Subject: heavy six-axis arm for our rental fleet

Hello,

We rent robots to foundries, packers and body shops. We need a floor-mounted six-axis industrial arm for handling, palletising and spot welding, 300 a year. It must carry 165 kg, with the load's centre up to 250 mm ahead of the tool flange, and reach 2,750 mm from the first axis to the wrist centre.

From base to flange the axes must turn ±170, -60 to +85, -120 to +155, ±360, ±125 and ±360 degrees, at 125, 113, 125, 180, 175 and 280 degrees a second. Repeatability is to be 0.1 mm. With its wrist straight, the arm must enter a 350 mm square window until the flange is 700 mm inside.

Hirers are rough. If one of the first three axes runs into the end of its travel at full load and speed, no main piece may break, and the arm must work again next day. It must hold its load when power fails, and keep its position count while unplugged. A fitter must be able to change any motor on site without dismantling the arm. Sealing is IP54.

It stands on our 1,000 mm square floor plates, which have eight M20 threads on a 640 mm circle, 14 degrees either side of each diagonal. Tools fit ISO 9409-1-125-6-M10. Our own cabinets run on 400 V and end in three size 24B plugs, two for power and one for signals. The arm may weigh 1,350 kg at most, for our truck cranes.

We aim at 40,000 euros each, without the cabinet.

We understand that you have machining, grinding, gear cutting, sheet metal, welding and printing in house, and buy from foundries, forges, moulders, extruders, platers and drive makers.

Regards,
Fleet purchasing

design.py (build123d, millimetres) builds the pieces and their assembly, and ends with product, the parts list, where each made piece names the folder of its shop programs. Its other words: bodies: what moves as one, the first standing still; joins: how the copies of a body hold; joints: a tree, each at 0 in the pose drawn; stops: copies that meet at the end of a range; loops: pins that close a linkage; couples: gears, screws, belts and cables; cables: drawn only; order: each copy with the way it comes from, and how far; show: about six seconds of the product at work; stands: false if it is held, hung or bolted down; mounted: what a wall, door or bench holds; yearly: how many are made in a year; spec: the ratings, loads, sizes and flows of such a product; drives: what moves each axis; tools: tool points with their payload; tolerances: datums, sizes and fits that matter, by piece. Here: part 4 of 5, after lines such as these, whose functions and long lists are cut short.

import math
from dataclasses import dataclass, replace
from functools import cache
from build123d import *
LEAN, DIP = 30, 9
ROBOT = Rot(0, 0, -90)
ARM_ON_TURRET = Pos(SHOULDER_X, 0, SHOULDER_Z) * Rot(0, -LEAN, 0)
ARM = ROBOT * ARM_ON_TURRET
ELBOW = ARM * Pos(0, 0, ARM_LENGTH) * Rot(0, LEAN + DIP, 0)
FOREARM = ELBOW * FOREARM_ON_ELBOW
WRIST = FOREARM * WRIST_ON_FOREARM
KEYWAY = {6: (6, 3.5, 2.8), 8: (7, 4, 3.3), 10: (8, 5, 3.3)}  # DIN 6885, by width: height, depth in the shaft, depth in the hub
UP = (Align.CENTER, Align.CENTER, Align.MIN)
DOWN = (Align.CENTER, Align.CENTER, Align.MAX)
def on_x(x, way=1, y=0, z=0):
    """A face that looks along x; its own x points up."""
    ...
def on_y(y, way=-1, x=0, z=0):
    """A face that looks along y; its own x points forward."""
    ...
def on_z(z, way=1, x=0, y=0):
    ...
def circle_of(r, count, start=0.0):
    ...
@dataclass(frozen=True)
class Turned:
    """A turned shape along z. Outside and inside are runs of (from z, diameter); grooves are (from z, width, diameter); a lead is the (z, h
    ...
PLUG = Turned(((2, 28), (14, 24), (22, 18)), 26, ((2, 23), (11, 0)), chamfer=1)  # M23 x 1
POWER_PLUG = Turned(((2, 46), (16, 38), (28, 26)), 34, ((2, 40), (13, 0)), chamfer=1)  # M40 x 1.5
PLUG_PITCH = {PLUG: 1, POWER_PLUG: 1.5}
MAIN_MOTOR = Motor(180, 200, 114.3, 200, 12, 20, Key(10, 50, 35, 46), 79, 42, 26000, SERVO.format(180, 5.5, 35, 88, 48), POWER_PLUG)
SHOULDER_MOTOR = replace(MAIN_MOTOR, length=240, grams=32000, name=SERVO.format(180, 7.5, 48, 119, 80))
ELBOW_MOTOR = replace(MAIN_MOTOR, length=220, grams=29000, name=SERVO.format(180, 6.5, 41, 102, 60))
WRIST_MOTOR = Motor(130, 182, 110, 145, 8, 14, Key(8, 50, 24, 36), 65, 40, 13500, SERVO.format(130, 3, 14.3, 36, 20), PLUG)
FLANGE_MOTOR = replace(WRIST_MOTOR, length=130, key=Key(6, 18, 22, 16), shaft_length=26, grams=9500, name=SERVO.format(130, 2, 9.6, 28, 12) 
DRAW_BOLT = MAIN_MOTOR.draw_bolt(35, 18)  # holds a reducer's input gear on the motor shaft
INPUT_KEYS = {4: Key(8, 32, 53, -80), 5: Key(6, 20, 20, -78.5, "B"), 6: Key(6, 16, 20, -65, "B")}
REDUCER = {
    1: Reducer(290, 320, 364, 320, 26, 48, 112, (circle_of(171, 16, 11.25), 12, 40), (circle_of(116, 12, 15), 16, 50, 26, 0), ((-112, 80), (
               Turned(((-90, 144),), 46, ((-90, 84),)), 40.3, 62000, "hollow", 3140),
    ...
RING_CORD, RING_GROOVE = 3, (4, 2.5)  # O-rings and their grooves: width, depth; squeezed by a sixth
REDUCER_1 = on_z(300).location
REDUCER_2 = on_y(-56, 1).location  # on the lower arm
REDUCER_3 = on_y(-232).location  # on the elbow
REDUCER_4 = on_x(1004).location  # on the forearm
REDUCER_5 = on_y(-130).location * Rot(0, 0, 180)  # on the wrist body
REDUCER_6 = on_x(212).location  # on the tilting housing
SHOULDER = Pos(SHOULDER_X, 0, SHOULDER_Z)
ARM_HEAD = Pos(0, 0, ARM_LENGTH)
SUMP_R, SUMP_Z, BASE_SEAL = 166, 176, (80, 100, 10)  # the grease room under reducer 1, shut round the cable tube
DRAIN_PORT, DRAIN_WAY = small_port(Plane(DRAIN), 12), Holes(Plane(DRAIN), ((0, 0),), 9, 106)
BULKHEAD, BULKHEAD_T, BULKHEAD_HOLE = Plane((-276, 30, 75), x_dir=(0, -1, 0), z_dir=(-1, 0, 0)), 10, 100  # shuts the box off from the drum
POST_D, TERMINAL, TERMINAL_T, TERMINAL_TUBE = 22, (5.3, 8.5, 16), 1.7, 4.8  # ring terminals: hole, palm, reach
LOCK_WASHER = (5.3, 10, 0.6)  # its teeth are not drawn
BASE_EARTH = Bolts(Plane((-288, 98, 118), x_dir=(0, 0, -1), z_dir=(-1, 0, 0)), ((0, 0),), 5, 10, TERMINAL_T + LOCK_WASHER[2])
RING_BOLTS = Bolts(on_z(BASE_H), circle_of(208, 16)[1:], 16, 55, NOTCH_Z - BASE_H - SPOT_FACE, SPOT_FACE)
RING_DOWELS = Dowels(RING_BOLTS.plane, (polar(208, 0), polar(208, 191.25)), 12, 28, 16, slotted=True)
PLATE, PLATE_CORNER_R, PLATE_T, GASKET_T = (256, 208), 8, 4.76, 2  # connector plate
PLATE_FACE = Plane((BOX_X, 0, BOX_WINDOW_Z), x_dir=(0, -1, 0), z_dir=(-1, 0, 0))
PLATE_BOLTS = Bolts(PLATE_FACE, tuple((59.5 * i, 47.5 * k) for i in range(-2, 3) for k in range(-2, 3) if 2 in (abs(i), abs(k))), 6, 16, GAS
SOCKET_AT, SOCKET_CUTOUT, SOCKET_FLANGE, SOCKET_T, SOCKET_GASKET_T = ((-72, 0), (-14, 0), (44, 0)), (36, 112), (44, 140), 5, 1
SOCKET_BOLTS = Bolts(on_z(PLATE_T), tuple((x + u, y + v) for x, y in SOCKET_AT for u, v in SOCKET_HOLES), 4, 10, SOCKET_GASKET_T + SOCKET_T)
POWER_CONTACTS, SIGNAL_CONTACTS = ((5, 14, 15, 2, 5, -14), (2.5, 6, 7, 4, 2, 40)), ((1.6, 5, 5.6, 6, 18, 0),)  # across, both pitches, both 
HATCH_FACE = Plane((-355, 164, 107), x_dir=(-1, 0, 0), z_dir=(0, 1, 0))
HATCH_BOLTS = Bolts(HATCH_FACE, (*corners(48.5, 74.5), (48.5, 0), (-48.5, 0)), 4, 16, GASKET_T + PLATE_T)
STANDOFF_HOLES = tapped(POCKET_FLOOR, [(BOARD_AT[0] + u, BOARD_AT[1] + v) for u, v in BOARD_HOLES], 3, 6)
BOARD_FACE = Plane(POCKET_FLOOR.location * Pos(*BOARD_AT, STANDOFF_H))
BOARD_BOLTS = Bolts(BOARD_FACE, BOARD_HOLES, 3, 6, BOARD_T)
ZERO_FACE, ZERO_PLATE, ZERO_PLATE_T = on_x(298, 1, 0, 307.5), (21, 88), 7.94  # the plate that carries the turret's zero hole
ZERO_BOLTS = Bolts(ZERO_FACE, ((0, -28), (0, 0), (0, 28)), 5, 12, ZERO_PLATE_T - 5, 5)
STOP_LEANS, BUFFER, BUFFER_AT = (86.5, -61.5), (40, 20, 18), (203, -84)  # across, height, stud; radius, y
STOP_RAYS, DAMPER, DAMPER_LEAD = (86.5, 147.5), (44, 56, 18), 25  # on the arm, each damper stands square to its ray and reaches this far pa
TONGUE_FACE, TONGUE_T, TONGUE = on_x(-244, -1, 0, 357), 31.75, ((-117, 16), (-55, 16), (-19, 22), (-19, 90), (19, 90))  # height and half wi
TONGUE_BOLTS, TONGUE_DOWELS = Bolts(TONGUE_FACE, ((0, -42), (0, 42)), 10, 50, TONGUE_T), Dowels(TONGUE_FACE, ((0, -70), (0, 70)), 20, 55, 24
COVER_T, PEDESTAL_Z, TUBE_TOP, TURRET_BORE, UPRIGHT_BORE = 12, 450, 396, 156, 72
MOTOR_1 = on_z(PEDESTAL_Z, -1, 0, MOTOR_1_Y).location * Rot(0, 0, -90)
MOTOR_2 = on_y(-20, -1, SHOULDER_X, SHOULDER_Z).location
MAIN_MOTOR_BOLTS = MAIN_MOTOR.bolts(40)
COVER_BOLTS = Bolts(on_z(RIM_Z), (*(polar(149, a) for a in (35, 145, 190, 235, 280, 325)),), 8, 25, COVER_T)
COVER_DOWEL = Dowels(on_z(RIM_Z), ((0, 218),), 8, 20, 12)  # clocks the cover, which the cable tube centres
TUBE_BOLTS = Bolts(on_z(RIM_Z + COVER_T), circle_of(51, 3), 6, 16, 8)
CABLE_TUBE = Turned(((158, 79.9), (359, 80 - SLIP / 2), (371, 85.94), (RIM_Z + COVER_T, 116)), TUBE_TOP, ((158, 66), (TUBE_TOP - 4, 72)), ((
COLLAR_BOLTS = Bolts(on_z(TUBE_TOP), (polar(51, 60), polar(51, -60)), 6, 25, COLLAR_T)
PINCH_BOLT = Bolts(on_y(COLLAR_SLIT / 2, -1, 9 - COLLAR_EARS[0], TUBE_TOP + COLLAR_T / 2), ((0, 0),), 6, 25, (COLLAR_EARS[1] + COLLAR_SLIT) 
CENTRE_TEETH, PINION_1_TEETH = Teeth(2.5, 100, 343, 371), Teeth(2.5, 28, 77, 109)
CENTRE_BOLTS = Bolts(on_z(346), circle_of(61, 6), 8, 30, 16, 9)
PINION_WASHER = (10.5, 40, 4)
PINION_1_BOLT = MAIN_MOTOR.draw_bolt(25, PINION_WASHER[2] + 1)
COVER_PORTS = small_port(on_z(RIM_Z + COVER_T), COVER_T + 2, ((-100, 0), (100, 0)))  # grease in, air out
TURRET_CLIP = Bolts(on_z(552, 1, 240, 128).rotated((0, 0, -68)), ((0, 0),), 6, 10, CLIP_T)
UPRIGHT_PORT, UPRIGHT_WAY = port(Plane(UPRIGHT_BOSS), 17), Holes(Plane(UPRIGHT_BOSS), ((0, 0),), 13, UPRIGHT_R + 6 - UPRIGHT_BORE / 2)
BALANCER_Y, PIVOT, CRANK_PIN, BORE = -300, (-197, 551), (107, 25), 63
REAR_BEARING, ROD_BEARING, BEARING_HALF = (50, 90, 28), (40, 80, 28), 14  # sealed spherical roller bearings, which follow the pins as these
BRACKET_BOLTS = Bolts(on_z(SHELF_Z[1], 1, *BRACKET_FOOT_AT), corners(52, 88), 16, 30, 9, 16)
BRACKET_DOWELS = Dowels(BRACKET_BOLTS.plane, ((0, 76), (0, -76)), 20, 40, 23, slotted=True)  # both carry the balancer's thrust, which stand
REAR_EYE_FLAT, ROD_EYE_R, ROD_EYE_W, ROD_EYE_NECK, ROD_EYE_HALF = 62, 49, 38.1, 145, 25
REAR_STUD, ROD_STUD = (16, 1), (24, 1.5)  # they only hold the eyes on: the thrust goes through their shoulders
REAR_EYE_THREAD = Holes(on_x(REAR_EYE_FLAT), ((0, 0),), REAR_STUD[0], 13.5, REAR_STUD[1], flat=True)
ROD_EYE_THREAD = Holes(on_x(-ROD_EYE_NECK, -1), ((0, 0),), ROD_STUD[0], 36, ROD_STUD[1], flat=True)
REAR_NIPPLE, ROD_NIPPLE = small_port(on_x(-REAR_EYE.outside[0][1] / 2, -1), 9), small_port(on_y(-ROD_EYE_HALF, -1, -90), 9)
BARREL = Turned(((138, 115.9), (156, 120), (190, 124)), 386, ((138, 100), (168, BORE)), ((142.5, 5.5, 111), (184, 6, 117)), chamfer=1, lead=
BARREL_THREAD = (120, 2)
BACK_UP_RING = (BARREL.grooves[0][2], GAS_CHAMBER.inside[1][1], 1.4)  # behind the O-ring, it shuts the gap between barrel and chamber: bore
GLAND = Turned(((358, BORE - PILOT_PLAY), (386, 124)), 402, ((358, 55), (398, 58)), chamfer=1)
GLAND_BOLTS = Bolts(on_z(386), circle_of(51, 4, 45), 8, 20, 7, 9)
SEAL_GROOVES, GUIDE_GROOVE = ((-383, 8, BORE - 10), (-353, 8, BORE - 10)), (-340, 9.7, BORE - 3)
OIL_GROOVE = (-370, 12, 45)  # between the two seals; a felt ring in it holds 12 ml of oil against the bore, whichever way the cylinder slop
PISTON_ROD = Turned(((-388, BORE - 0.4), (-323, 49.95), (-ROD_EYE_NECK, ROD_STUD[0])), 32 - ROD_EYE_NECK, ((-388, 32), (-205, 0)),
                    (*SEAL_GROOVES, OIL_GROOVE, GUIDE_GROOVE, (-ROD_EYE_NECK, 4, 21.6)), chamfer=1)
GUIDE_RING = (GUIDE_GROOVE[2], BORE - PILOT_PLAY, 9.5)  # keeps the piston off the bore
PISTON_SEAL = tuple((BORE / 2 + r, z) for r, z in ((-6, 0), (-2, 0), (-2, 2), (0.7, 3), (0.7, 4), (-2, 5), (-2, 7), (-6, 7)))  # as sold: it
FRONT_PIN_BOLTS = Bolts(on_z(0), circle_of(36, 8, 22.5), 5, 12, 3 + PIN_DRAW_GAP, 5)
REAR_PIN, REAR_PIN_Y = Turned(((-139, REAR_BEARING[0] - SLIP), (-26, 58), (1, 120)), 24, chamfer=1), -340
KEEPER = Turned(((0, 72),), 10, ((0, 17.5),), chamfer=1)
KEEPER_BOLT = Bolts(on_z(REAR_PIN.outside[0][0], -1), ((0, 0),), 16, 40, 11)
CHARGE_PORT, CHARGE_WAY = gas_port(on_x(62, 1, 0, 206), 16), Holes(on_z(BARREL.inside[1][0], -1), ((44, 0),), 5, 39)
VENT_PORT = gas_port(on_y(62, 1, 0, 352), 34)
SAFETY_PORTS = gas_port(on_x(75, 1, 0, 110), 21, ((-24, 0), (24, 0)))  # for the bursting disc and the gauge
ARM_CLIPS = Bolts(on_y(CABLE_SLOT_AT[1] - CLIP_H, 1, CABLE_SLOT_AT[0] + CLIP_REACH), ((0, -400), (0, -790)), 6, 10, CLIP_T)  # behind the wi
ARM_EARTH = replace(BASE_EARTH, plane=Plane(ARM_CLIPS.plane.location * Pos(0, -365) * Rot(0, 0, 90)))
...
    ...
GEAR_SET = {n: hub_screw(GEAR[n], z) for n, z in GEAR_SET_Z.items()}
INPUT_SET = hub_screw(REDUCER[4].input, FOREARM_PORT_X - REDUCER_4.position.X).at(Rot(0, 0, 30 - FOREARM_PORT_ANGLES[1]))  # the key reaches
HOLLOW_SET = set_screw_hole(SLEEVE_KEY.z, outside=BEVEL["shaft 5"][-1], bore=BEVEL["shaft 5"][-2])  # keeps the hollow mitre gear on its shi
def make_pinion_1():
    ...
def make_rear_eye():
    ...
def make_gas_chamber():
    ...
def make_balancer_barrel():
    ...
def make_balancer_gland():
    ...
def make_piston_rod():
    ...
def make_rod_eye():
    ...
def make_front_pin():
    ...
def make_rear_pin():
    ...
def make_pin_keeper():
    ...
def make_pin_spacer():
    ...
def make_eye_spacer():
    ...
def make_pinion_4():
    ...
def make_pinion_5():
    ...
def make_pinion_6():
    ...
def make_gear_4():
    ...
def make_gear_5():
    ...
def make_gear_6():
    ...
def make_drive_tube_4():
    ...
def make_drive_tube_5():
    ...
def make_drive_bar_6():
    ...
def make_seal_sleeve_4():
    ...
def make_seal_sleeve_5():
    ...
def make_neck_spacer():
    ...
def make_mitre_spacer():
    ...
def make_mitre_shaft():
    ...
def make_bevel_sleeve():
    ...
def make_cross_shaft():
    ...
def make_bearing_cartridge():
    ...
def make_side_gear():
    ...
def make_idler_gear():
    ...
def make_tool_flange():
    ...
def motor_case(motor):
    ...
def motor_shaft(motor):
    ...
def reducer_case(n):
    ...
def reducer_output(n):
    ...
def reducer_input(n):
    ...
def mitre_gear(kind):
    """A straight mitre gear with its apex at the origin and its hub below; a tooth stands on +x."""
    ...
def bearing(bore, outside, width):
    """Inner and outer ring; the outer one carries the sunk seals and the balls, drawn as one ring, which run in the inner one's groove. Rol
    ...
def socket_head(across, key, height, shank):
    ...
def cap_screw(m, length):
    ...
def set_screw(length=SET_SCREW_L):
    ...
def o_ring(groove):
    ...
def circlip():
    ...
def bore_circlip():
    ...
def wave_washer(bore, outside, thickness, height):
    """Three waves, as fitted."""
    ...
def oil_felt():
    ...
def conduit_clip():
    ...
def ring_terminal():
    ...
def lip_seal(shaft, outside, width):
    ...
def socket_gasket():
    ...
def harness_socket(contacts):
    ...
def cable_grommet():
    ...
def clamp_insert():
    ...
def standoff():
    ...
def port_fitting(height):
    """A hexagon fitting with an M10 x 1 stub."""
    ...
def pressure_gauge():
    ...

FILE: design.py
def grease_nipple():
    with BuildPart() as nipple:  # DIN 71412 A M10 x 1; its thread tapers and is drawn straight
        Cylinder(5, 5.5, align=DOWN)
        chamfer(nipple.edges().group_by(Axis.Z)[0], 0.6)
        with BuildSketch():
            RegularPolygon(5.5, 6, major_radius=False, rotation=30)
        extrude(amount=3)
        add(turn(closed([(3, 3), (2.45, 4.4), (2.45, 5.8), (3.25, 6.8), (3.25, 7.9), (1.6, 10.5)])))
        with Locations((0, 0, 10.5)):
            Cylinder(1, 1, mode=Mode.SUBTRACT)
        with Locations((0, 0, 9.6)):
            Sphere(0.9)
        with Locations((0, 0, 3)):
            Cylinder(1.25, 8.5, align=DOWN, mode=Mode.SUBTRACT)
    return nipple.part


def stop_buffer():
    across, height, stud = BUFFER
    with BuildPart() as buffer:
        add(turn([(0, -stud), (4, -stud), (4, 0), (across / 2, 0), (across / 2, height - 3), (across / 2 - 3, height), (0, height)]))
    return buffer.part


def crash_damper():
    across, height, stud = DAMPER
    with BuildPart() as damper:  # the tube that folds lies inside and is not drawn
        add(turn([(0, -stud), (6, -stud), (6, 0), (across / 2, 0), (across / 2, 20), (across / 2 - 3, 20), (across / 2 - 3, height - 1), (across / 2 - 4, height), (0, height)]))
    return damper.part


def dowel_pin(dowels):
    return turn(Turned(((0, dowels.d),), dowels.length, chamfer=dowels.d / 10).section)


def grease_plug():
    with BuildPart() as plug:  # DIN 908 M20 x 1.5
        Cylinder(12.5, 4, align=UP)
        Cylinder(10, 14, align=DOWN)
        with BuildSketch(on_z(4)):
            RegularPolygon(5, 6, major_radius=False)
        extrude(amount=-7.5, mode=Mode.SUBTRACT)
    return plug.part


def taper_plug():
    with BuildPart() as plug:  # DIN 906 M10 x 1; its thread tapers 1 in 16 and is drawn straight
        Cylinder(5, 8, align=DOWN)
        with BuildSketch():
            RegularPolygon(2.5, 6, major_radius=False)
        extrude(amount=-4, mode=Mode.SUBTRACT)
    return plug.part


def shoulder_screw():
    return socket_head(18, 6, 9, [(6, 0), (6, -16), (5, -16), (5, -31.4), (4.4, -32), (0, -32)])  # ISO 7379 12 x 16


def parallel_key(key):
    return key_solid(key, Plane.XY)


# ---------------------------------------------------------------- where the pieces stand
def spot(place, *point):
    return [round(v, 3) for v in (place * Pos(*point)).position] if point else [round(v, 3) for v in place.position]


def way(place, *direction):
    return [round(v, 6) for v in (place * Pos(*(direction or (0, 0, 1)))).position - place.position]


def spin(angle):
    return Rot(0, 0, angle)


PIN_AT = (ARM_ON_TURRET * Pos(CRANK_PIN[0], BALANCER_Y, CRANK_PIN[1])).position
PIVOT_AT = Vector(PIVOT[0], BALANCER_Y, PIVOT[1])
THRUST = (PIN_AT - PIVOT_AT).normalized()
CYLINDER = ROBOT * Plane(PIVOT_AT, x_dir=(0, -1, 0), z_dir=THRUST).location
ROD = ROBOT * Plane(PIN_AT, x_dir=(0, -1, 0), z_dir=THRUST).location
EYE = [ROBOT * Plane(at, x_dir=THRUST, z_dir=(0, -1, 0)).location for at in (PIVOT_AT, PIN_AT)]
REAR_PIN_AT = ROBOT * on_y(REAR_PIN_Y, -1, *PIVOT).location
CHAMBER_AT, BARREL_AT = CYLINDER * spin(160), CYLINDER

SHAFTS = FOREARM * ALONG
MOTOR_AT = {1: ROBOT * MOTOR_1, 2: ROBOT * MOTOR_2, 3: ELBOW * MOTOR_3, **{n: FOREARM * wrist_motor_place(n) for n in WRIST_MOTOR_AT}}
MOTOR = {1: MAIN_MOTOR, 2: SHOULDER_MOTOR, 3: ELBOW_MOTOR, 4: WRIST_MOTOR, 5: WRIST_MOTOR, 6: FLANGE_MOTOR}
TOWARD = {n: math.degrees(math.atan2(right, up)) for n, (up, right) in WRIST_MOTOR_AT.items()}
ROTOR_AT = {1: MOTOR_AT[1] * spin(180 / PINION_1_TEETH.count), 2: MOTOR_AT[2], 3: MOTOR_AT[3],
            **{n: MOTOR_AT[n] * spin(90 * (n == 6) + meshed(0, TOWARD[n], GEAR_TEETH[n].count, TOWARD[n] + 180, PINION_TEETH[n].count)) for n in TOWARD}}
SMALL_COUNT = BEVEL["small"][1]
CROSS_TURN = [meshed(0, -90, SMALL_COUNT, 180, SMALL_COUNT)]
IDLER_TURN = meshed(CROSS_TURN[0], 0, SIDE_TEETH.count, 180, SIDE_TEETH.count)
CROSS_TURN.append(meshed(IDLER_TURN, 0, SIDE_TEETH.count, 180, SIDE_TEETH.count))
CARTRIDGE_AT = [WRIST * place for place in CROSS_AT]
CROSS_SHAFT_AT = [place * spin(angle) for place, angle in zip(CARTRIDGE_AT, CROSS_TURN)]
IDLER_GEAR_AT = WRIST * IDLER_AT * spin(IDLER_TURN)
FINAL_TURN = meshed(CROSS_TURN[1], 0, SMALL_COUNT, 90, SMALL_COUNT)
BEVEL_AT = {"shaft": WRIST * ALONG, "5": WRIST * Plane((0, 0, 0), x_dir=(-1, 0, 0), z_dir=(0, 1, 0)).location, "6": WRIST * on_x(CROSS_X, -1).location * spin(FINAL_TURN)}

CASE_AT = {1: ROBOT * REDUCER_1, 2: ARM * REDUCER_2, 3: ELBOW * REDUCER_3, 4: FOREARM * REDUCER_4, 5: WRIST * REDUCER_5, 6: WRIST * REDUCER_6}
OUTPUT_AT = {**CASE_AT, 2: ROBOT * SHOULDER * REDUCER_2, 3: ARM * ARM_HEAD * REDUCER_3}
INPUT_AT = {**CASE_AT, 2: OUTPUT_AT[2], 3: CASE_AT[3] * spin(180), 6: CASE_AT[6] * spin(-FINAL_TURN)}
PLATE_AT = ROBOT * PLATE_FACE.offset(GASKET_T).location
BOARD_PLACE, HATCH_AT, STAY_AT = ROBOT * BOARD_FACE.location, ROBOT * HATCH_FACE.location, ELBOW * STAY_PAD.location
RING_AT = {n: CASE_AT[n] * Pos(0, 0, r.ring_z) for n, r in REDUCER.items()}
STOPPER_AT = [link * place for link, ports in ((ARM, ARM_PORTS), (ELBOW, ELBOW_PORTS), (ROBOT, [UPRIGHT_PORT])) for holes in ports for place in holes.places]
PLUG_AT = {(n, encoder): MOTOR_AT[n] * socket.location for n in MOTOR for encoder, socket in enumerate(MOTOR[n].sockets)}
PLUGS = {name: [key for key in PLUG_AT if MOTOR[key[0]].plugs[key[1]] == shape] for name, shape in (("Motor plug", PLUG), ("Power plug", POWER_PLUG))}
SET_SCREW_AT = [place * hole.places[0] * Pos(0, 0, SET_SCREW_L + 2 - hole.depth)
                for place, hole in (*((SHAFTS, hole) for hole in GEAR_SET.values()), (INPUT_AT[4], INPUT_SET), (BEVEL_AT["shaft"], HOLLOW_SET))]
TAPER_PLUG_AT = [link * place * Pos(0, 0, -1) for link, ports in ((ROBOT, [COVER_PORTS]), (WRIST, [BARREL_PORT, CHEEK_PORT, *NOSE_PORTS]), (FOREARM, FOREARM_PORTS), (ROBOT, [DRAIN_PORT]))
                 for holes in ports for place in holes.places]
NIPPLE_AT = [eye * hole.places[0] for eye, hole in zip(EYE, (REAR_NIPPLE, ROD_NIPPLE))]
FITTING_AT = dict(zip(("Bursting disc", "Pressure gauge", "Charging valve", "Breather"),
                      (piece * place * Pos(0, 0, -holes.sink) for piece, holes in ((CHAMBER_AT, SAFETY_PORTS), (BARREL_AT, CHARGE_PORT), (BARREL_AT, VENT_PORT)) for place in holes.places)))
BUFFER_PLACES = [ROBOT * hole.places[0] for hole in BUFFER_HOLES]
DAMPER_AT, BLADE_AT = [ARM * hole.places[0] for hole in DAMPER_HOLES], ARM * BLADE_FACE.location
CLIP_AT = [link * place for link, bolts in ((ROBOT, TURRET_CLIP), (ARM, ARM_CLIPS), (STAY_AT, STAY_CLIP)) for place in bolts.tapped.places]
EARTH_AT = [ROBOT * BASE_EARTH.plane.location, ARM * ARM_EARTH.plane.location]
WASHER_AT = [BEVEL_AT["shaft"] * MITRE_BOLT.places[0]] + [INPUT_AT[n] * bolt.places[0] for n, bolt in INPUT_BOLTS.items()]
SMALL_KEY_AT = [place * key.plane.location for place, keys in ((BEVEL_AT["shaft"], [MITRE_KEY]), (CROSS_SHAFT_AT[0], CROSS_KEYS), (CROSS_SHAFT_AT[1], CROSS_KEYS), (INPUT_AT[6], [INPUT_KEYS[6]])) for key in keys]
CIRCLIP_AT = [place * Pos(0, 0, z + 0.1 * (z < -50)) * spin(90) for place in CROSS_SHAFT_AT for z, _, _ in CROSS_SHAFT.grooves]
SHIM_AT = [place * Pos(0, 0, -BEVEL[kind][3] - MITRE_SHIM[2]) for place, kind in (*((place, "small") for place in (BEVEL_AT["shaft"], *CROSS_SHAFT_AT, BEVEL_AT["6"])), (BEVEL_AT["5"], "reducer 5"))]

BEARINGS = {  # name: catalogue name, sizes, grams, places
    "Thin bearing": ("ball bearing 6816-2RS C3, 80 x 100 x 10", CHEEK_BEARING, 150, [ROBOT * Pos(0, 0, 361), CARTRIDGE_AT[0] * Pos(0, 0, -74)]),
    "Pin bearing": ("sealed spherical roller bearing BS2-2210-2RS, 50 x 90 x 28, 107 kN, with grease groove", REAR_BEARING, 700, [EYE[0] * Pos(0, 0, -BEARING_HALF)]),
    "Rod bearing": ("sealed spherical roller bearing BS2-2208-2RS, 40 x 80 x 28, 98 kN, with grease groove", ROD_BEARING, 570, [EYE[1] * Pos(0, 0, -BEARING_HALF)]),
    "Nose bearing": ("ball bearing 6914-2RS C3, 70 x 100 x 16", NOSE_BEARING, 340, [SHAFTS * Pos(0, 0, NOSE_BEARING_X)]),
    "Gear bearing": ("ball bearing 6810-2RS C4, 50 x 65 x 7", GEAR_BEARING, 52, [SHAFTS * Pos(0, 0, GEAR_TEETH[4].start)]),
    "Neck bearing": ("ball bearing 6210-2RS C3, 50 x 90 x 20", NECK_BEARING, 460, [BEVEL_AT["shaft"] * Pos(0, 0, z) for z in (-220, -160)]),
    "Hub bearing": ("ball bearing 6807-2RS C4, 35 x 47 x 7", HUB_BEARING, 29, [SHAFTS * Pos(0, 0, GEAR_TEETH[5].start)]),
    "Shaft bearing": ("open ball bearing 6004 C4, 20 x 42 x 12", (20, 42, 12), 69, [place * Pos(0, 0, z) for place in CARTRIDGE_AT for z in (-76, -52)]),  # the wrist's grease passes through them
    "Bar bearing": ("ball bearing 6804-2RS C4, 20 x 32 x 7", BAR_BEARING, 18, [BEVEL_AT["shaft"] * Pos(0, 0, z) for z in (MITRE_SPACER[2] - BAR_BEARING[2], MITRE_SPACER[3])]),  # the rear one floats
    "Tail bearing": ("ball bearing 6804-2RS C4, 20 x 32 x 7", BAR_BEARING, 18, [SHAFTS * Pos(0, 0, TAIL_X)]),
    "Idler bearing": ("ball bearing 6201-2RS C3, 12 x 32 x 10", IDLER_BEARING, 37, [IDLER_GEAR_AT * Pos(0, 0, IDLER.inside[1][0] - IDLER_BEARING[2])]),
}
SCREWS = {  # name: the bolts, and the frame in which they stand
    "Ring screw": (RING_BOLTS, ROBOT), "Plate screw": (PLATE_BOLTS, ROBOT), "Socket screw": (SOCKET_BOLTS, PLATE_AT), "Board screw": (BOARD_BOLTS, ROBOT), "Hatch screw": (HATCH_BOLTS, ROBOT),
    **{f"Case {n} screw": (r.case_bolts, CASE_AT[n]) for n, r in REDUCER.items()},
    **{f"Output {n} screw": (r.output_bolts, OUTPUT_AT[n]) for n, r in REDUCER.items()},
    **{f"Motor {n} screw": (MAIN_MOTOR_BOLTS if n < 4 else WRIST_MOTOR_BOLTS, MOTOR_AT[n]) for n in MOTOR},
    "Centre screw": (CENTRE_BOLTS, ROBOT), "Cover screw": (COVER_BOLTS, ROBOT), "Tube screw": (TUBE_BOLTS, ROBOT), "Bracket screw": (BRACKET_BOLTS, ROBOT),
    "Keeper screw": (KEEPER_BOLT, REAR_PIN_AT), "Gland screw": (GLAND_BOLTS, BARREL_AT), "Pin screw": (FRONT_PIN_BOLTS, ARM * FRONT_PIN_AT), "Forearm screw": (FOREARM_BOLTS, FOREARM),
    "Mitre screw": (MITRE_BOLT, BEVEL_AT["shaft"]), "Trunnion screw": (CARTRIDGE_BOLTS, CARTRIDGE_AT[0]), "Cartridge screw": (CARTRIDGE_BOLTS, CARTRIDGE_AT[1]),
    "Input 2 screw": (DRAW_BOLT, ROTOR_AT[2]), "Input 3 screw": (DRAW_BOLT, ROTOR_AT[3]), "Side screw": (SIDE_BOLTS, WRIST), "Wrist cover screw": (WRIST_COVER_BOLTS, WRIST),
    "Input 1 screw": (PINION_1_BOLT, ROTOR_AT[1]), **{f"Input {n} screw": (bolt, INPUT_AT[n]) for n, bolt in INPUT_BOLTS.items()},
    **{f"Pinion {n} screw": (bolt, ROTOR_AT[n]) for n, bolt in PINION_BOLTS.items()},
    "Turret clip screw": (TURRET_CLIP, ROBOT), "Arm clip screw": (ARM_CLIPS, ARM), "Base earth screw": (BASE_EARTH, ROBOT), "Arm earth screw": (ARM_EARTH, ARM),
    "Tongue screw": (TONGUE_BOLTS, ROBOT), "Zero screw": (ZERO_BOLTS, ROBOT), "Collar screw": (COLLAR_BOLTS, ROBOT), "Pinch screw": (PINCH_BOLT, ROBOT),
    "Blade screw": (BLADE_BOLTS, ARM), "Stay screw": (STAY_BOLTS, ELBOW), "Stay clip screw": (STAY_CLIP, STAY_AT),
}
DOWELS = {  # name: the pins, where they stand, and what they are pressed into
    "Ring dowel": (RING_DOWELS, ROBOT, "Base-1"), "Cover dowel": (COVER_DOWEL, ROBOT, "Turret-1"), "Bracket dowel": (BRACKET_DOWELS, ROBOT, "Turret-1"),
    "Tongue dowel": (TONGUE_DOWELS, ROBOT, "Turret-1"), "Blade dowel": (BLADE_DOWELS, ARM, "Lower arm-1"), "Forearm dowel": (FOREARM_DOWEL, FOREARM, "Elbow housing-1"), "Side dowel": (SIDE_DOWELS, WRIST, "Tilting housing-1"),
}


def screws(name):
    bolts, place = SCREWS[name]
    return [place * at * cap_screw(bolts.m, bolts.length) for at in bolts.places]


def pins(name):
    dowels, place, _ = DOWELS[name]
    return [place * at * dowel_pin(dowels) for at in dowels.places]


def rings(name, outer):
    _, sizes, _, places = BEARINGS[name]
    return [place * bearing(*sizes)[outer] for place in places]


if __name__ == "__main__":
    wrist_case, wrist_shaft = motor_case(WRIST_MOTOR), motor_shaft(WRIST_MOTOR)
    socket, post, grub, clip, stopper = harness_socket(POWER_CONTACTS), standoff(), set_screw(), circlip(), grease_plug()
    long_key, small_key, small_mitre = parallel_key(TUBE_4_KEYS[0]), parallel_key(CROSS_KEYS[0]), mitre_gear("small")
    small_plug, band, terminal = taper_plug(), conduit_clip(), ring_terminal()
    cartridge, cross_shaft, side_gear = make_bearing_cartridge(), make_cross_shaft(), make_side_gear()
    assembly = Compound(children=[
        ROBOT * make_base(),  # Base-1
        ROBOT * make_turntable_ring(),  # Turntable ring-1
        *pins("Ring dowel"),  # Ring dowel
        ROBOT * Pos(0, 0, SUMP_Z - BASE_SEAL[2]) * lip_seal(*BASE_SEAL),  # Base seal-1
        ROBOT * BULKHEAD.location * cable_grommet(),  # Cable grommet-1
        ROBOT * PLATE_FACE.location * make_plate_gasket(),  # Plate gasket-1
        PLATE_AT * make_connector_plate(),  # Connector plate-1
        *[PLATE_AT * Pos(*at, PLATE_T) * socket_gasket() for at in SOCKET_AT],  # Socket gasket
        PLATE_AT * Pos(*SOCKET_AT[0], PLATE_T + SOCKET_GASKET_T) * harness_socket(SIGNAL_CONTACTS),  # Signal socket-1
        *[PLATE_AT * Pos(*at, PLATE_T + SOCKET_GASKET_T) * socket for at in SOCKET_AT[1:]],  # Harness socket
        *[ROBOT * place * post for place in STANDOFF_HOLES.places],  # Standoff
        BOARD_PLACE * make_battery_board(),  # Battery board-1
        HATCH_AT * make_battery_gasket(),  # Battery gasket-1
        HATCH_AT * Pos(0, 0, GASKET_T) * make_battery_cover(),  # Battery cover-1
        ROBOT * make_turret(),  # Turret-1
        ROBOT * TONGUE_FACE.location * make_stop_tongue(),  # Stop tongue-1
        *pins("Tongue dowel"),  # Tongue dowel
        ROBOT * ZERO_FACE.location * make_zero_plate(),  # Zero plate-1
        *[place * stop_buffer() for place in BUFFER_PLACES],  # Stop buffer
        *pins("Cover dowel"),  # Cover dowel
        ROBOT * make_centre_gear(),  # Centre gear-1
        ROBOT * make_gear_cover(),  # Gear cover-1
        ROBOT * make_cable_tube(),  # Cable tube-1
        ROBOT * make_tube_liner(),  # Tube liner-1
        ROBOT * make_harness_collar(),  # Harness collar-1
        Pos(0, 0, TUBE_TOP) * clamp_insert(),  # Clamp insert-1
        ROBOT * Pos(0, 0, CABLE_TUBE.grooves[0][0] + 2) * o_ring(CABLE_TUBE.grooves[0][2]),  # Tube O-ring-1
        ROTOR_AT[1] * make_pinion_1(),  # Pinion 1-1
        ROTOR_AT[1] * PINION_1_BOLT.places[0] * hoop(*PINION_WASHER[:2], -PINION_WASHER[2], 0),  # Pinion washer-1
        ROBOT * make_balancer_bracket(),  # Balancer bracket-1
        *pins("Bracket dowel"),  # Bracket dowel
        REAR_PIN_AT * make_rear_pin(),  # Rear pin-1
        REAR_PIN_AT * make_eye_spacer(),  # Eye spacer-1
        REAR_PIN_AT * KEEPER_BOLT.places[0] * Pos(0, 0, -KEEPER.end) * make_pin_keeper(),  # Pin keeper-1
        EYE[0] * make_rear_eye(),  # Rear eye-1
        CHAMBER_AT * make_gas_chamber(),  # Gas chamber-1
        FITTING_AT["Bursting disc"] * port_fitting(10),  # Bursting disc-1
        FITTING_AT["Pressure gauge"] * pressure_gauge(),  # Pressure gauge-1
        FITTING_AT["Charging valve"] * port_fitting(18),  # Charging valve-1
        BARREL_AT * make_balancer_barrel(),  # Balancer barrel-1
        FITTING_AT["Breather"] * port_fitting(14),  # Breather-1
        BARREL_AT * Pos(0, 0, BARREL.grooves[0][0] + 2) * o_ring(BARREL.grooves[0][2]),  # Barrel O-ring-1
        BARREL_AT * Pos(0, 0, sum(BARREL.grooves[0][:2])) * hoop(*BACK_UP_RING[:2], -BACK_UP_RING[2], 0),  # Back-up ring-1
        BARREL_AT * make_balancer_gland(),  # Balancer gland-1
        BARREL_AT * Pos(0, 0, GLAND.inside[0][0]) * hoop(50, 55, 0, 40),  # Rod bush-1
        BARREL_AT * Pos(0, 0, GLAND.inside[1][0]) * lip_seal(49.95, 58, 4),  # Rod wiper-1
        ROD * make_piston_rod(),  # Piston rod-1
        *[ROD * Pos(0, 0, z + 0.5) * turn(PISTON_SEAL) for z, _, _ in SEAL_GROOVES],  # Piston seal
        ROD * Pos(0, 0, GUIDE_GROOVE[0] + 0.1) * hoop(*GUIDE_RING[:2], 0, GUIDE_RING[2]),  # Guide ring-1
        *[ROD * Pos(0, 0, OIL_GROOVE[0]) * spin(angle) * oil_felt() for angle in (0, 180)],  # Oil felt
        EYE[1] * make_rod_eye(),  # Rod eye-1
        *[place * grease_nipple() for place in NIPPLE_AT],  # Grease nipple
        ARM * make_lower_arm(),  # Lower arm-1
        *[place * crash_damper() for place in DAMPER_AT],  # Crash damper
        BLADE_AT * make_stop_blade(),  # Stop blade-1
        *pins("Blade dowel"),  # Blade dowel
        ARM * FRONT_PIN_AT * make_front_pin(),  # Front pin-1
        ARM * FRONT_PIN_AT * make_pin_spacer(),  # Pin spacer-1
        *[place * stopper for place in STOPPER_AT],  # Grease plug
        *[place * small_plug for place in TAPER_PLUG_AT],  # Taper plug
        *[place * band for place in CLIP_AT],  # Conduit clip
        *[place * terminal for place in EARTH_AT],  # Earth terminal
        *[place * Pos(0, 0, TERMINAL_T) * hoop(*LOCK_WASHER[:2], 0, LOCK_WASHER[2]) for place in EARTH_AT],  # Lock washer
        ELBOW * make_elbow_housing(),  # Elbow housing-1
        STAY_AT * make_harness_stay(),  # Harness stay-1
        *pins("Forearm dowel"),  # Forearm dowel
        FOREARM * make_forearm(),  # Forearm-1
        SHAFTS * Pos(0, 0, FOREARM_WEB[1] - FOREARM_SEAL[2]) * lip_seal(*FOREARM_SEAL),  # Forearm seal-1
        INPUT_AT[4] * Pos(0, 0, REDUCER[4].input.inside[2][0]) * lip_seal(*TUBE_5_SEAL),  # Input seal-1
        ROTOR_AT[4] * make_pinion_4(),  # Pinion 4-1
        ROTOR_AT[5] * make_pinion_5(),  # Pinion 5-1
        ROTOR_AT[6] * make_pinion_6(),  # Pinion 6-1
        *[ROTOR_AT[n] * bolt.places[0] * hoop(*DRAW_WASHER[:2], -DRAW_WASHER[2], 0) for n, bolt in PINION_BOLTS.items()],  # Draw washer
        SHAFTS * make_gear_4(),  # Gear 4-1
        SHAFTS * make_gear_5(),  # Gear 5-1
        SHAFTS * make_gear_6(),  # Gear 6-1
        SHAFTS * make_drive_tube_4(),  # Drive tube 4-1
        SHAFTS * make_drive_tube_5(),  # Drive tube 5-1
        SHAFTS * make_drive_bar_6(),  # Drive bar 6-1
        SHAFTS * make_seal_sleeve_4(),  # Seal sleeve 4-1
        SHAFTS * make_seal_sleeve_5(),  # Seal sleeve 5-1
        *[SHAFTS * Pos(0, 0, x + 0.1) * hoop(*BAR_GUIDE[:2], 0, BAR_GUIDE[2]) for x in BAR_GUIDE_X],  # Bar guide
        SHAFTS * Pos(0, 0, TAIL_X + BAR_BEARING[2]) * hoop(*TAIL_SHIM[:2], 0, TAIL_SHIM[2]),  # Tail shim-1
        *[SHAFTS * Pos(0, 0, TAIL_X - TAIL_STACK + k * TAIL_SPRING[2]) * wave_washer(*TAIL_SPRING) for k in range(TAIL_SPRING_COUNT)],  # Tail spring
        BEVEL_AT["shaft"] * make_mitre_shaft(),  # Mitre shaft-1
        BEVEL_AT["shaft"] * make_mitre_spacer(),  # Mitre spacer-1
        *[place * hoop(*END_WASHER[:2], -END_WASHER[2], 0) for place in WASHER_AT],  # End washer
        WRIST * make_wrist_body(),  # Wrist body-1
        BEVEL_AT["shaft"] * make_neck_spacer(),  # Neck spacer-1
        BEVEL_AT["shaft"] * make_bevel_sleeve(),  # Bevel sleeve-1
        BEVEL_AT["shaft"] * mitre_gear("shaft 5"),  # Hollow mitre gear-1
        BEVEL_AT["5"] * mitre_gear("reducer 5"),  # Large mitre gear-1
        *[place * small_mitre for place in (BEVEL_AT["shaft"], *CROSS_SHAFT_AT, BEVEL_AT["6"])],  # Small mitre gear
        *[place * hoop(*MITRE_SHIM[:2], 0, MITRE_SHIM[2]) for place in SHIM_AT],  # Mitre shim

        BEVEL_AT["shaft"] * Pos(0, 0, SLEEVE.outside[-1][0]) * hoop(*SLEEVE_SHIM[:2], 0, SLEEVE_SHIM[2]),  # Sleeve shim-1
        *[place * cartridge for place in CARTRIDGE_AT],  # Bearing cartridge
        *[place * cross_shaft for place in CROSS_SHAFT_AT],  # Cross shaft
        *[place * side_gear for place in CROSS_SHAFT_AT],  # Side gear
        *[place * clip for place in CIRCLIP_AT],  # Circlip
        IDLER_GEAR_AT * make_idler_gear(),  # Idler gear-1
        WRIST * IDLER_BOSS.location * hoop(*IDLER_SPACER[:2], 0, IDLER_SPACER[2]),  # Idler spacer-1
        WRIST * IDLER_BOSS.location * Pos(0, 0, IDLER_SPACER[2] + IDLER_BEARING[2]) * shoulder_screw(),  # Idler screw-1
        IDLER_GEAR_AT * Pos(0, 0, IDLER.inner_grooves[0][0] + 0.1) * bore_circlip(),  # Bore circlip-1
        WRIST * make_tilting_housing(),  # Tilting housing-1
        WRIST * on_y(CHEEK_Y[0], 1).location * lip_seal(*CHEEK_BEARING),  # Wrist seal-1
        WRIST * WRIST_COVER_BOLTS.plane.location * make_wrist_cover(),  # Wrist cover-1
        WRIST * make_wrist_side_piece(),  # Wrist side piece-1
        *pins("Side dowel"),  # Side dowel
        OUTPUT_AT[6] * make_tool_flange(),  # Tool flange-1
        *[SHAFTS * key.plane.location * long_key for key in TUBE_4_KEYS],  # Tube 4 key
        *[SHAFTS * key.plane.location * parallel_key(key) for key in TUBE_5_KEYS],  # Tube 5 key
        *[SHAFTS * key.plane.location * parallel_key(key) for key in BAR_6_KEYS],  # Bar key
        BEVEL_AT["shaft"] * SLEEVE_KEY.plane.location * parallel_key(SLEEVE_KEY),  # Sleeve key-1
        INPUT_AT[5] * key_solid(INPUT_KEYS[5]),  # Input key-1
        *[place * small_key for place in SMALL_KEY_AT],  # Small key
        *[place * grub for place in SET_SCREW_AT],  # Set screw
        MOTOR_AT[1] * motor_case(MAIN_MOTOR),  # Main motor case-1
        ROTOR_AT[1] * motor_shaft(MAIN_MOTOR),  # Main motor rotor-1
        MOTOR_AT[2] * motor_case(SHOULDER_MOTOR),  # Shoulder motor case-1
        ROTOR_AT[2] * motor_shaft(SHOULDER_MOTOR),  # Shoulder motor rotor-1
        MOTOR_AT[3] * motor_case(ELBOW_MOTOR),  # Elbow motor case-1
        ROTOR_AT[3] * motor_shaft(ELBOW_MOTOR),  # Elbow motor rotor-1
        *[MOTOR_AT[n] * wrist_case for n in (4, 5)],  # Wrist motor case
        *[ROTOR_AT[n] * wrist_shaft for n in (4, 5)],  # Wrist motor rotor
        MOTOR_AT[6] * motor_case(FLANGE_MOTOR),  # Flange motor case-1
        ROTOR_AT[6] * motor_shaft(FLANGE_MOTOR),  # Flange motor rotor-1
        *[PLUG_AT[key] * turn(PLUG.section) for key in PLUGS["Motor plug"]],  # Motor plug
        *[PLUG_AT[key] * turn(POWER_PLUG.section) for key in PLUGS["Power plug"]],  # Power plug
        CASE_AT[1] * reducer_case(1),  # Reducer 1 case-1
        OUTPUT_AT[1] * reducer_output(1),  # Reducer 1 output-1
        INPUT_AT[1] * reducer_input(1),  # Reducer 1 input-1
        RING_AT[1] * o_ring(REDUCER[1].spigot - 2 * RING_GROOVE[1]),  # Reducer 1 O-ring-1
        CASE_AT[2] * reducer_case(2),  # Reducer 2 case-1
        OUTPUT_AT[2] * reducer_output(2),  # Reducer 2 output-1
        INPUT_AT[2] * reducer_input(2),  # Reducer 2 input-1
        RING_AT[2] * o_ring(REDUCER[2].spigot - 2 * RING_GROOVE[1]),  # Reducer 2 O-ring-1
        CASE_AT[3] * reducer_case(3),  # Reducer 3 case-1
        OUTPUT_AT[3] * reducer_output(3),  # Reducer 3 output-1
        INPUT_AT[3] * reducer_input(3),  # Reducer 3 input-1
        RING_AT[3] * o_ring(REDUCER[3].spigot - 2 * RING_GROOVE[1]),  # Reducer 3 O-ring-1
        CASE_AT[4] * reducer_case(4),  # Reducer 4 case-1
        OUTPUT_AT[4] * reducer_output(4),  # Reducer 4 output-1
        INPUT_AT[4] * reducer_input(4),  # Reducer 4 input-1
        RING_AT[4] * o_ring(REDUCER[4].spigot - 2 * RING_GROOVE[1]),  # Reducer 4 O-ring-1
        CASE_AT[5] * reducer_case(5),  # Reducer 5 case-1
        OUTPUT_AT[5] * reducer_output(5),  # Reducer 5 output-1
        INPUT_AT[5] * reducer_input(5),  # Reducer 5 input-1
        RING_AT[5] * o_ring(REDUCER[5].spigot - 2 * RING_GROOVE[1]),  # Reducer 5 O-ring-1
        CASE_AT[6] * reducer_case(6),  # Reducer 6 case-1
        OUTPUT_AT[6] * reducer_output(6),  # Reducer 6 output-1
        INPUT_AT[6] * reducer_input(6),  # Reducer 6 input-1
        RING_AT[6] * o_ring(REDUCER[6].spigot - 2 * RING_GROOVE[1]),  # Reducer 6 O-ring-1
        *rings("Thin bearing", False),  # Thin bearing inner
        *rings("Thin bearing", True),  # Thin bearing outer
        *rings("Pin bearing", False),  # Pin bearing inner
        *rings("Pin bearing", True),  # Pin bearing outer
        *rings("Rod bearing", False),  # Rod bearing inner
        *rings("Rod bearing", True),  # Rod bearing outer
        *rings("Hub bearing", False),  # Hub bearing inner
        *rings("Hub bearing", True),  # Hub bearing outer
        *rings("Nose bearing", False),  # Nose bearing inner
        *rings("Nose bearing", True),  # Nose bearing outer
        *rings("Gear bearing", False),  # Gear bearing inner
        *rings("Gear bearing", True),  # Gear bearing outer
        *rings("Neck bearing", False),  # Neck bearing inner
        *rings("Neck bearing", True),  # Neck bearing outer
        *rings("Shaft bearing", False),  # Shaft bearing inner
        *rings("Shaft bearing", True),  # Shaft bearing outer
        *rings("Bar bearing", False),  # Bar bearing inner
        *rings("Bar bearing", True),  # Bar bearing outer
        *rings("Tail bearing", False),  # Tail bearing inner
        *rings("Tail bearing", True),  # Tail bearing outer
        *rings("Idler bearing", False),  # Idler bearing inner
        *rings("Idler bearing", True),  # Idler bearing outer
        *screws("Ring screw"),  # Ring screw
        *screws("Plate screw"),  # Plate screw
        *screws("Socket screw"),  # Socket screw
        *screws("Board screw"),  # Board screw
        *screws("Hatch screw"),  # Hatch screw
        *screws("Case 1 screw"),  # Case 1 screw
        *screws("Case 2 screw"),  # Case 2 screw
        *screws("Case 3 screw"),  # Case 3 screw
        *screws("Case 4 screw"),  # Case 4 screw
        *screws("Case 5 screw"),  # Case 5 screw
        *screws("Case 6 screw"),  # Case 6 screw
        *screws("Output 1 screw"),  # Output 1 screw
        *screws("Output 2 screw"),  # Output 2 screw
        *screws("Output 3 screw"),  # Output 3 screw
        *screws("Output 4 screw"),  # Output 4 screw
        *screws("Output 5 screw"),  # Output 5 screw
        *screws("Output 6 screw"),  # Output 6 screw
        *screws("Motor 1 screw"),  # Motor 1 screw
        *screws("Motor 2 screw"),  # Motor 2 screw
        *screws("Motor 3 screw"),  # Motor 3 screw
        *screws("Motor 4 screw"),  # Motor 4 screw
        *screws("Motor 5 screw"),  # Motor 5 screw
        *screws("Motor 6 screw"),  # Motor 6 screw
        *screws("Input 1 screw"),  # Input 1 screw
        *screws("Input 2 screw"),  # Input 2 screw
        *screws("Input 3 screw"),  # Input 3 screw
        *screws("Input 5 screw"),  # Input 5 screw
        *screws("Input 6 screw"),  # Input 6 screw
        *screws("Pinion 4 screw"),  # Pinion 4 screw
        *screws("Pinion 5 screw"),  # Pinion 5 screw
        *screws("Pinion 6 screw"),  # Pinion 6 screw
        *screws("Centre screw"),  # Centre screw
        *screws("Cover screw"),  # Cover screw
        *screws("Tube screw"),  # Tube screw
        *screws("Bracket screw"),  # Bracket screw
        *screws("Keeper screw"),  # Keeper screw
        *screws("Gland screw"),  # Gland screw
        *screws("Pin screw"),  # Pin screw
        *screws("Forearm screw"),  # Forearm screw
        *screws("Mitre screw"),  # Mitre screw
        *screws("Trunnion screw"),  # Trunnion screw
        *screws("Cartridge screw"),  # Cartridge screw
        *screws("Side screw"),  # Side screw
        *screws("Wrist cover screw"),  # Wrist cover screw
        *screws("Turret clip screw"),  # Turret clip screw
        *screws("Arm clip screw"),  # Arm clip screw
        *screws("Base earth screw"),  # Base earth screw
        *screws("Arm earth screw"),  # Arm earth screw
        *screws("Blade screw"),  # Blade screw
        *screws("Tongue screw"),  # Tongue screw
        *screws("Zero screw"),  # Zero screw
        *screws("Collar screw"),  # Collar screw
        *screws("Pinch screw"),  # Pinch screw
        *screws("Stay screw"),  # Stay screw
        *screws("Stay clip screw"),  # Stay clip screw
    ])


# ---------------------------------------------------------------- the product
YELLOW, BLACK, BRIGHT = "#f5ae0c paint", "#2c2c2e paint", "ground steel"
# The iron is EN-GJS-500-7, stress-relieved at the foundry, and the 42CrMo4 comes quenched and tempered; neither heat is listed as a step
IRON, GEAR_STEEL, ALLOY, C45, S355 = "ductile iron", "case-hardening steel 16MnCr5", "alloy steel 42CrMo4", "steel C45", "structural steel S355"
MOTOR_NAME = {1: ("Main motor", 1), 2: ("Shoulder motor", 1), 3: ("Elbow motor", 1), 4: ("Wrist motor", 1), 5: ("Wrist motor", 2), 6: ("Flange motor", 1)}
BLACK_SCREWS = ("Plate", "Socket", "Board", "Motor", "Input", "Pinion", "Centre", "Bracket", "Keeper", "Hatch", "Stay", "Mitre", "Trunnion", "Cartridge", "Output 6", "Output 1", "Case 1", "Turret clip", "Arm", "Base", "Collar", "Pinch")


def made(name, material, finish, *threads):
    return {name: {"folder": name.lower().replace(" ", "_"), "material": material, "finish": finish, **({"threads": list(threads)} if threads else {})}}


def bought(name, what, material, finish, grams, *threads, **more):
    return {name: {"bought": what, "material": material, "finish": finish, "grams": grams, **({"threads": list(threads)} if threads else {}), **more}}


def thread(male, d, pitch, start, end, place=Location()):
    return {"male": male, "d": d, "pitch": pitch, "from": spot(place, 0, 0, start), "to": spot(place, 0, 0, end)}


def copies(name, *numbers):
    return [f"{name}-{k}" for k in numbers or (1,)]


def each(*names):
    return [f"{name}-1" for name in names]


def all_screws(*names):
    return [f"{name} screw-{k + 1}" for name in names for k in range(len(SCREWS[f"{name} screw"][0].points))]


def inner(name, *numbers):
    return copies(f"{name} bearing inner", *numbers)


def outer(name, *numbers):
    return copies(f"{name} bearing outer", *numbers)


def motor_part(n, part):
    return f"{MOTOR_NAME[n][0]} {part}-{MOTOR_NAME[n][1]}"


def motor_plugs(n):
    return [f"{name}-{k}" for name, keys in PLUGS.items() for k, key in enumerate(keys, 1) if key[0] == n]


def all_pins(*names):
    return [f"{name}-{k + 1}" for name in names for k in range(len(DOWELS[name][0].points))]


def fixed_motor(*axes):
    return [c for n in axes for c in (motor_part(n, "case"), *all_screws(f"Motor {n}"), *motor_plugs(n))]


def fixed_case(n):
    return [*each(f"Reducer {n} case", f"Reducer {n} O-ring"), *all_screws(f"Case {n}")]


def fixed_output(n):
    return [f"Reducer {n} output-1", *all_screws(f"Output {n}")]


def put(names, place=ROBOT, direction=(0, 0, 1), travel=100):
    return {"put": [names] if isinstance(names, str) else names, "from": way(place, *direction), "travel": travel}


def drive_in(name):
    bolts, place = SCREWS[f"{name} screw"]
    return put(all_screws(name), place * bolts.plane.location, travel=bolts.length + bolts.sink + 5)


def drive_round(name, count, start):
    """Screws that come in from the side, group by group, and are then driven home."""
    bolts, place = SCREWS[f"{name} screw"]
    sides, face = circle_of(1, count, start), place * bolts.plane.location
    nearest = [max(sides, key=lambda side: Vector(side).dot(Vector(point))) for point in bolts.points]
    return [{"put": [screw for screw, near in zip(all_screws(name), nearest) if near == side], "path": [way(face, 0, 0, bolts.length + bolts.sink + 5), way(face, 200 * side[0], 200 * side[1], 0)]} for side in sides]


def press_in(name):
    dowels, place, _ = DOWELS[name]
    return put(all_pins(name), place * dowels.plane.location, travel=dowels.pressed + 5)


def plug_up(k):
    return put(f"Grease plug-{k}", STOPPER_AT[k - 1], travel=20)


def seal_up(k):
    return put(f"Taper plug-{k}", TAPER_PLUG_AT[k - 1], travel=15)


def pull_in(k, length):
    """A clip that comes up the lower arm on the conduit, from the scoop, and is laid on its post."""
    return {"put": [f"Conduit clip-{k}"], "path": [way(ARM, -8, 5, 0), way(ARM, 0, 0, -length), way(ARM, 0, -150, 0)]}


def set_fast(k, travel=50):
    return put(f"Set screw-{k}", SET_SCREW_AT[k - 1], travel=travel)


def group(name, *steps):
    return {"group": name, "steps": list(steps)}


def both_rings(name, k=1):
    return inner(name, k) + outer(name, k)


def stretched_on(name):
    return {"put": [name], "in_place": "opened"}


def fit_reducer(n, *more, travel=130):
    parts = each(*(f"Reducer {n} {part}" for part in ("case", "output", "input")))
    return [group(f"reducer {n}", {"put": parts}, stretched_on(f"Reducer {n} O-ring-1"), *more), put(f"@reducer {n}", CASE_AT[n], travel=travel), drive_in(f"Case {n}")]


def fit_motor(n):
    parts, pinion = [motor_part(n, "case"), motor_part(n, "rotor")], put(f"Pinion {n}-1", MOTOR_AT[n])
    washer, bolt = ("Pinion washer-1", "Input 1") if n == 1 else (f"Draw washer-{n - 3}", f"Pinion {n}")
    geared = [] if n in (2, 3) else [pinion, put(washer, MOTOR_AT[n], travel=40), drive_in(bolt)]
    return [group(f"motor {n}", {"put": parts}, *geared), put(f"@motor {n}", MOTOR_AT[n], BACK, 130), drive_in(f"Motor {n}"), put(motor_plugs(n), PLUG_AT[n, 0], travel=20)]


def shim(k):
    return put(f"Mitre shim-{k}", SHIM_AT[k - 1], travel=30)


def fit_key(k):
    return put(f"Small key-{k}", SMALL_KEY_AT[k - 1], travel=12)


def fit_shaft(n, tube, key, ball_bearing, *fittings):
    """A wrist gear gets its bearing first. Its shaft then gets the gear, its fittings and the shafts inside it on the bench, and goes in from behind."""
    gear = group(f"gear {n}", {"put": [f"Gear {n}-1"]}, put(both_rings(ball_bearing), SHAFTS, travel=60))
    return [group(f"shaft {n}", {"put": [f"{tube}-1"]}, put(f"{key}-1", SHAFTS, AHEAD, 12), gear, put(f"@gear {n}", SHAFTS, BACK, 80), set_fast(n - 3), *fittings), put(f"@shaft {n}", SHAFTS, BACK, 1100)]


def fit_cartridge(k, screw):
    place = CARTRIDGE_AT[k - 1]
    return [group(f"cartridge {k}", {"put": [f"Bearing cartridge-{k}"]}, put(both_rings("Shaft", 2 * k - 1), place, BACK, 20), put(f"Cross shaft-{k}", place, BACK, 70), put(both_rings("Shaft", 2 * k), place, travel=40),
                  shim(k + 1), fit_key(2 * k), fit_key(2 * k + 1), put(f"Small mitre gear-{k + 1}", place, travel=30), stretched_on(f"Circlip-{2 * k}")),
            put(f"@cartridge {k}", place, BACK), drive_in(screw)]


def hinge(name, on, place, moves=None, direction=(0, 0, 1), **more):
    return {"name": name, "type": "hinge", "on": on, "moves": moves or name, "at": spot(place), "axis": way(place, *direction), **more}


def geared(follows, drive, ratio, follower, driver):
    return {"follows": follows, "drive": drive, "ratio": ratio, "between": [follower, driver]}


def reduced(n, follows, sign=1):
    return {"follows": follows, "drive": f"axis {n}", "ratio": sign * REDUCER[n].ratio, "between": each(f"Reducer {n} input", f"Reducer {n} {'case' if n == 2 else 'output'}"), "unit": True}


BACK, LEFT, RIGHT, AHEAD, BEHIND = (0, 0, -1), (0, 1, 0), (0, -1, 0), (1, 0, 0), (-1, 0, 0)
PRE_STAGE = {1: CENTRE_TEETH.count / PINION_1_TEETH.count, 2: 1, 3: 1, **{n: GEAR_TEETH[n].count / PINION_TEETH[n].count for n in GEAR_TEETH}}
MOTOR_TORQUE, EFFICIENCY = {1: (35, 88), 2: (48, 119), 3: (41, 102), 4: (14.3, 36), 5: (14.3, 36), 6: (9.6, 28)}, 0.8
SPEED = {1: 125, 2: 113, 3: 125, 4: 180, 5: 175, 6: 280}
BEND = 90 + LEAN + DIP  # axis 3 counts from the stretched arm
STROKE = (PIN_AT - PIVOT_AT).length

pieces = {}
for name in ("Turntable ring", "Turret", "Gear cover", "Lower arm", "Elbow housing", "Forearm", "Wrist body", "Tilting housing", "Wrist side piece"):
    pieces |= made(name, IRON, YELLOW)
for name in ("Centre gear", "Pinion 1", "Pinion 4", "Pinion 5", "Pinion 6", "Gear 4", "Gear 5", "Gear 6", "Side gear", "Idler gear"):
    pieces |= made(name, GEAR_STEEL, BRIGHT)
pieces |= made("Base", IRON, BLACK) | made("Balancer bracket", ALLOY, BLACK) | made("Connector plate", "mild steel S235", BLACK) | made("Wrist cover", "mild steel S235", YELLOW)
pieces |= made("Plate gasket", "rubber EPDM", "black rubber") | made("Battery board", "FR4", "green") | made("Cable tube", S355, "blackened steel") | made("Tool flange", ALLOY, "blackened steel")
pieces |= made("Rear eye", C45, YELLOW, *REAR_EYE_THREAD.threads, *REAR_NIPPLE.threads) | made("Rod eye", C45, YELLOW, *ROD_EYE_THREAD.threads, *ROD_NIPPLE.threads) | made("Balancer gland", C45, YELLOW)
pieces |= made("Gas chamber", ALLOY, BLACK, thread(True, *REAR_STUD, 50, 60), thread(False, *BARREL_THREAD, 160, 190), *SAFETY_PORTS.threads)
pieces |= made("Balancer barrel", S355, BLACK, thread(True, *BARREL_THREAD, 156, 184), *VENT_PORT.threads, *CHARGE_PORT.threads) | made("Piston rod", ALLOY, "chrome", thread(True, *ROD_STUD, 4 - ROD_EYE_NECK, PISTON_ROD.end))
pieces |= made("Front pin", ALLOY, YELLOW) | made("Rear pin", ALLOY, YELLOW) | made("Pin keeper", C45, YELLOW)
pieces |= made("Drive tube 4", S355, "steel") | made("Drive tube 5", S355, "steel") | made("Bevel sleeve", ALLOY, "steel") | made("Drive bar 6", ALLOY, "steel")
pieces |= made("Seal sleeve 4", "bearing steel 100Cr6", BRIGHT) | made("Seal sleeve 5", "bearing steel 100Cr6", BRIGHT)
pieces |= made("Stop tongue", S355, YELLOW) | made("Stop blade", S355, YELLOW) | made("Zero plate", "mild steel S235", YELLOW)
pieces |= made("Harness collar", "mild steel S235", BLACK) | made("Tube liner", "acetal (POM)", "black plastic")
pieces |= made("Cross shaft", ALLOY, "steel") | made("Bearing cartridge", ALLOY, "steel") | made("Neck spacer", S355, "steel") | made("Mitre shaft", ALLOY, "steel")
pieces |= made("Mitre spacer", S355, "steel") | made("Pin spacer", ALLOY, "steel") | made("Eye spacer", ALLOY, "steel")
pieces |= made("Harness stay", "mild steel S235", BLACK) | made("Battery cover", "mild steel S235", BLACK) | made("Battery gasket", "rubber EPDM", "black rubber")
for n, motor in MOTOR.items():
    sockets = [thread(True, plug.inside[0][1], PLUG_PITCH[plug], 0, plug.inside[1][0], socket.location) for socket, plug in zip(motor.sockets, motor.plugs)]
    rotor = round(motor.grams * motor.length / 800, -1)  # a longer motor has more of its weight in the rotor
    pieces |= bought(f"{MOTOR_NAME[n][0]} case", motor.name, "aluminium, iron and copper", BLACK, motor.grams - rotor, *sockets)
    pieces |= bought(f"{MOTOR_NAME[n][0]} rotor", motor.name, "steel", "steel", rotor, *motor.end_thread.threads)
for n, r in REDUCER.items():
    taps = CENTRE_BOLTS.at(REDUCER_1.inverse()).tapped.threads if n == 1 else INPUT_SET.threads if n == 4 else INPUT_BOLTS[n].tapped.threads if n > 4 else []
    pieces |= bought(f"Reducer {n} case", r.name, "steel", YELLOW, round(0.3 * r.grams))
    pieces |= bought(f"Reducer {n} output", r.name, "steel", YELLOW, round((0.58 if n == 1 else 0.68) * r.grams), *r.output_bolts.tapped.threads)
    pieces |= bought(f"Reducer {n} input", r.name, "steel", BRIGHT, round((0.12 if n == 1 else 0.02) * r.grams), *taps)
    pieces[f"Reducer {n} O-ring"] = {"bought": f"ORING {r.spigot - 2 * RING_GROOVE[1]:g}x{RING_CORD}"}
for name, (what, sizes, grams, _) in BEARINGS.items():
    for ring, share in (("inner", 0.3), ("outer", 0.7)):
        pieces |= bought(f"{name} {ring}", what, "bearing steel", BRIGHT, round(share * grams))
for name, (bolts, _) in SCREWS.items():  # class 12.9; like the set screws, they go in with thread locker, which is not listed
    pieces[name] = {"bought": f"ISO4762 M{bolts.m}x{bolts.length:g}", "finish": "blackened steel" if name.startswith(BLACK_SCREWS) else YELLOW}
for name, key in (("Tube 4 key", TUBE_4_KEYS[0]), ("Tube 5 key", TUBE_5_KEYS[0]), ("Bar key", BAR_6_KEYS[0]), ("Sleeve key", SLEEVE_KEY), ("Input key", INPUT_KEYS[5]), ("Small key", MITRE_KEY)):
    height = KEYWAY[key.width][0]
    pieces |= bought(name, f"parallel key DIN6885 {key.form} {key.width} x {height} x {key.length}, steel C45", C45, "bright steel", round(key.width * height * key.length * 0.0075, 1))
for name, (dowels, _, _) in DOWELS.items():
    pieces |= bought(name, f"hardened dowel pin {dowels.d} m6 x {dowels.length}, steel, ISO 8734", "hardened steel", BRIGHT, round(0.0061 * dowels.d**2 * dowels.length, 1))
for name, kind, grams in (("Hollow mitre gear", "shaft 5", 470), ("Large mitre gear", "reducer 5", 400), ("Small mitre gear", "small", 110)):
    pieces |= bought(name, "hardened mitre gear, module {0}, {1} teeth, bore {5} with keyway".format(*BEVEL[kind]), "steel", BRIGHT, grams, *(HOLLOW_SET.threads if kind == "shaft 5" else ()))
pieces |= {"Set screw": {"bought": f"ISO4026 M6x{SET_SCREW_L}"}, "Tube O-ring": {"bought": f"ORING {CABLE_TUBE.grooves[0][2]}x3"}, "Barrel O-ring": {"bought": f"ORING {BARREL.grooves[0][2]}x3"}}
pieces |= bought("Harness socket", "heavy-duty modular bulkhead connector, size 24B: 10 contacts 1000 V 70 A, 8 contacts 16 A, and earth terminals on its frame", "aluminium", "grey paint", 380)
pieces |= bought("Signal socket", "heavy-duty bulkhead connector, size 24B: 108 contacts 250 V 10 A", "aluminium", "grey paint", 330)
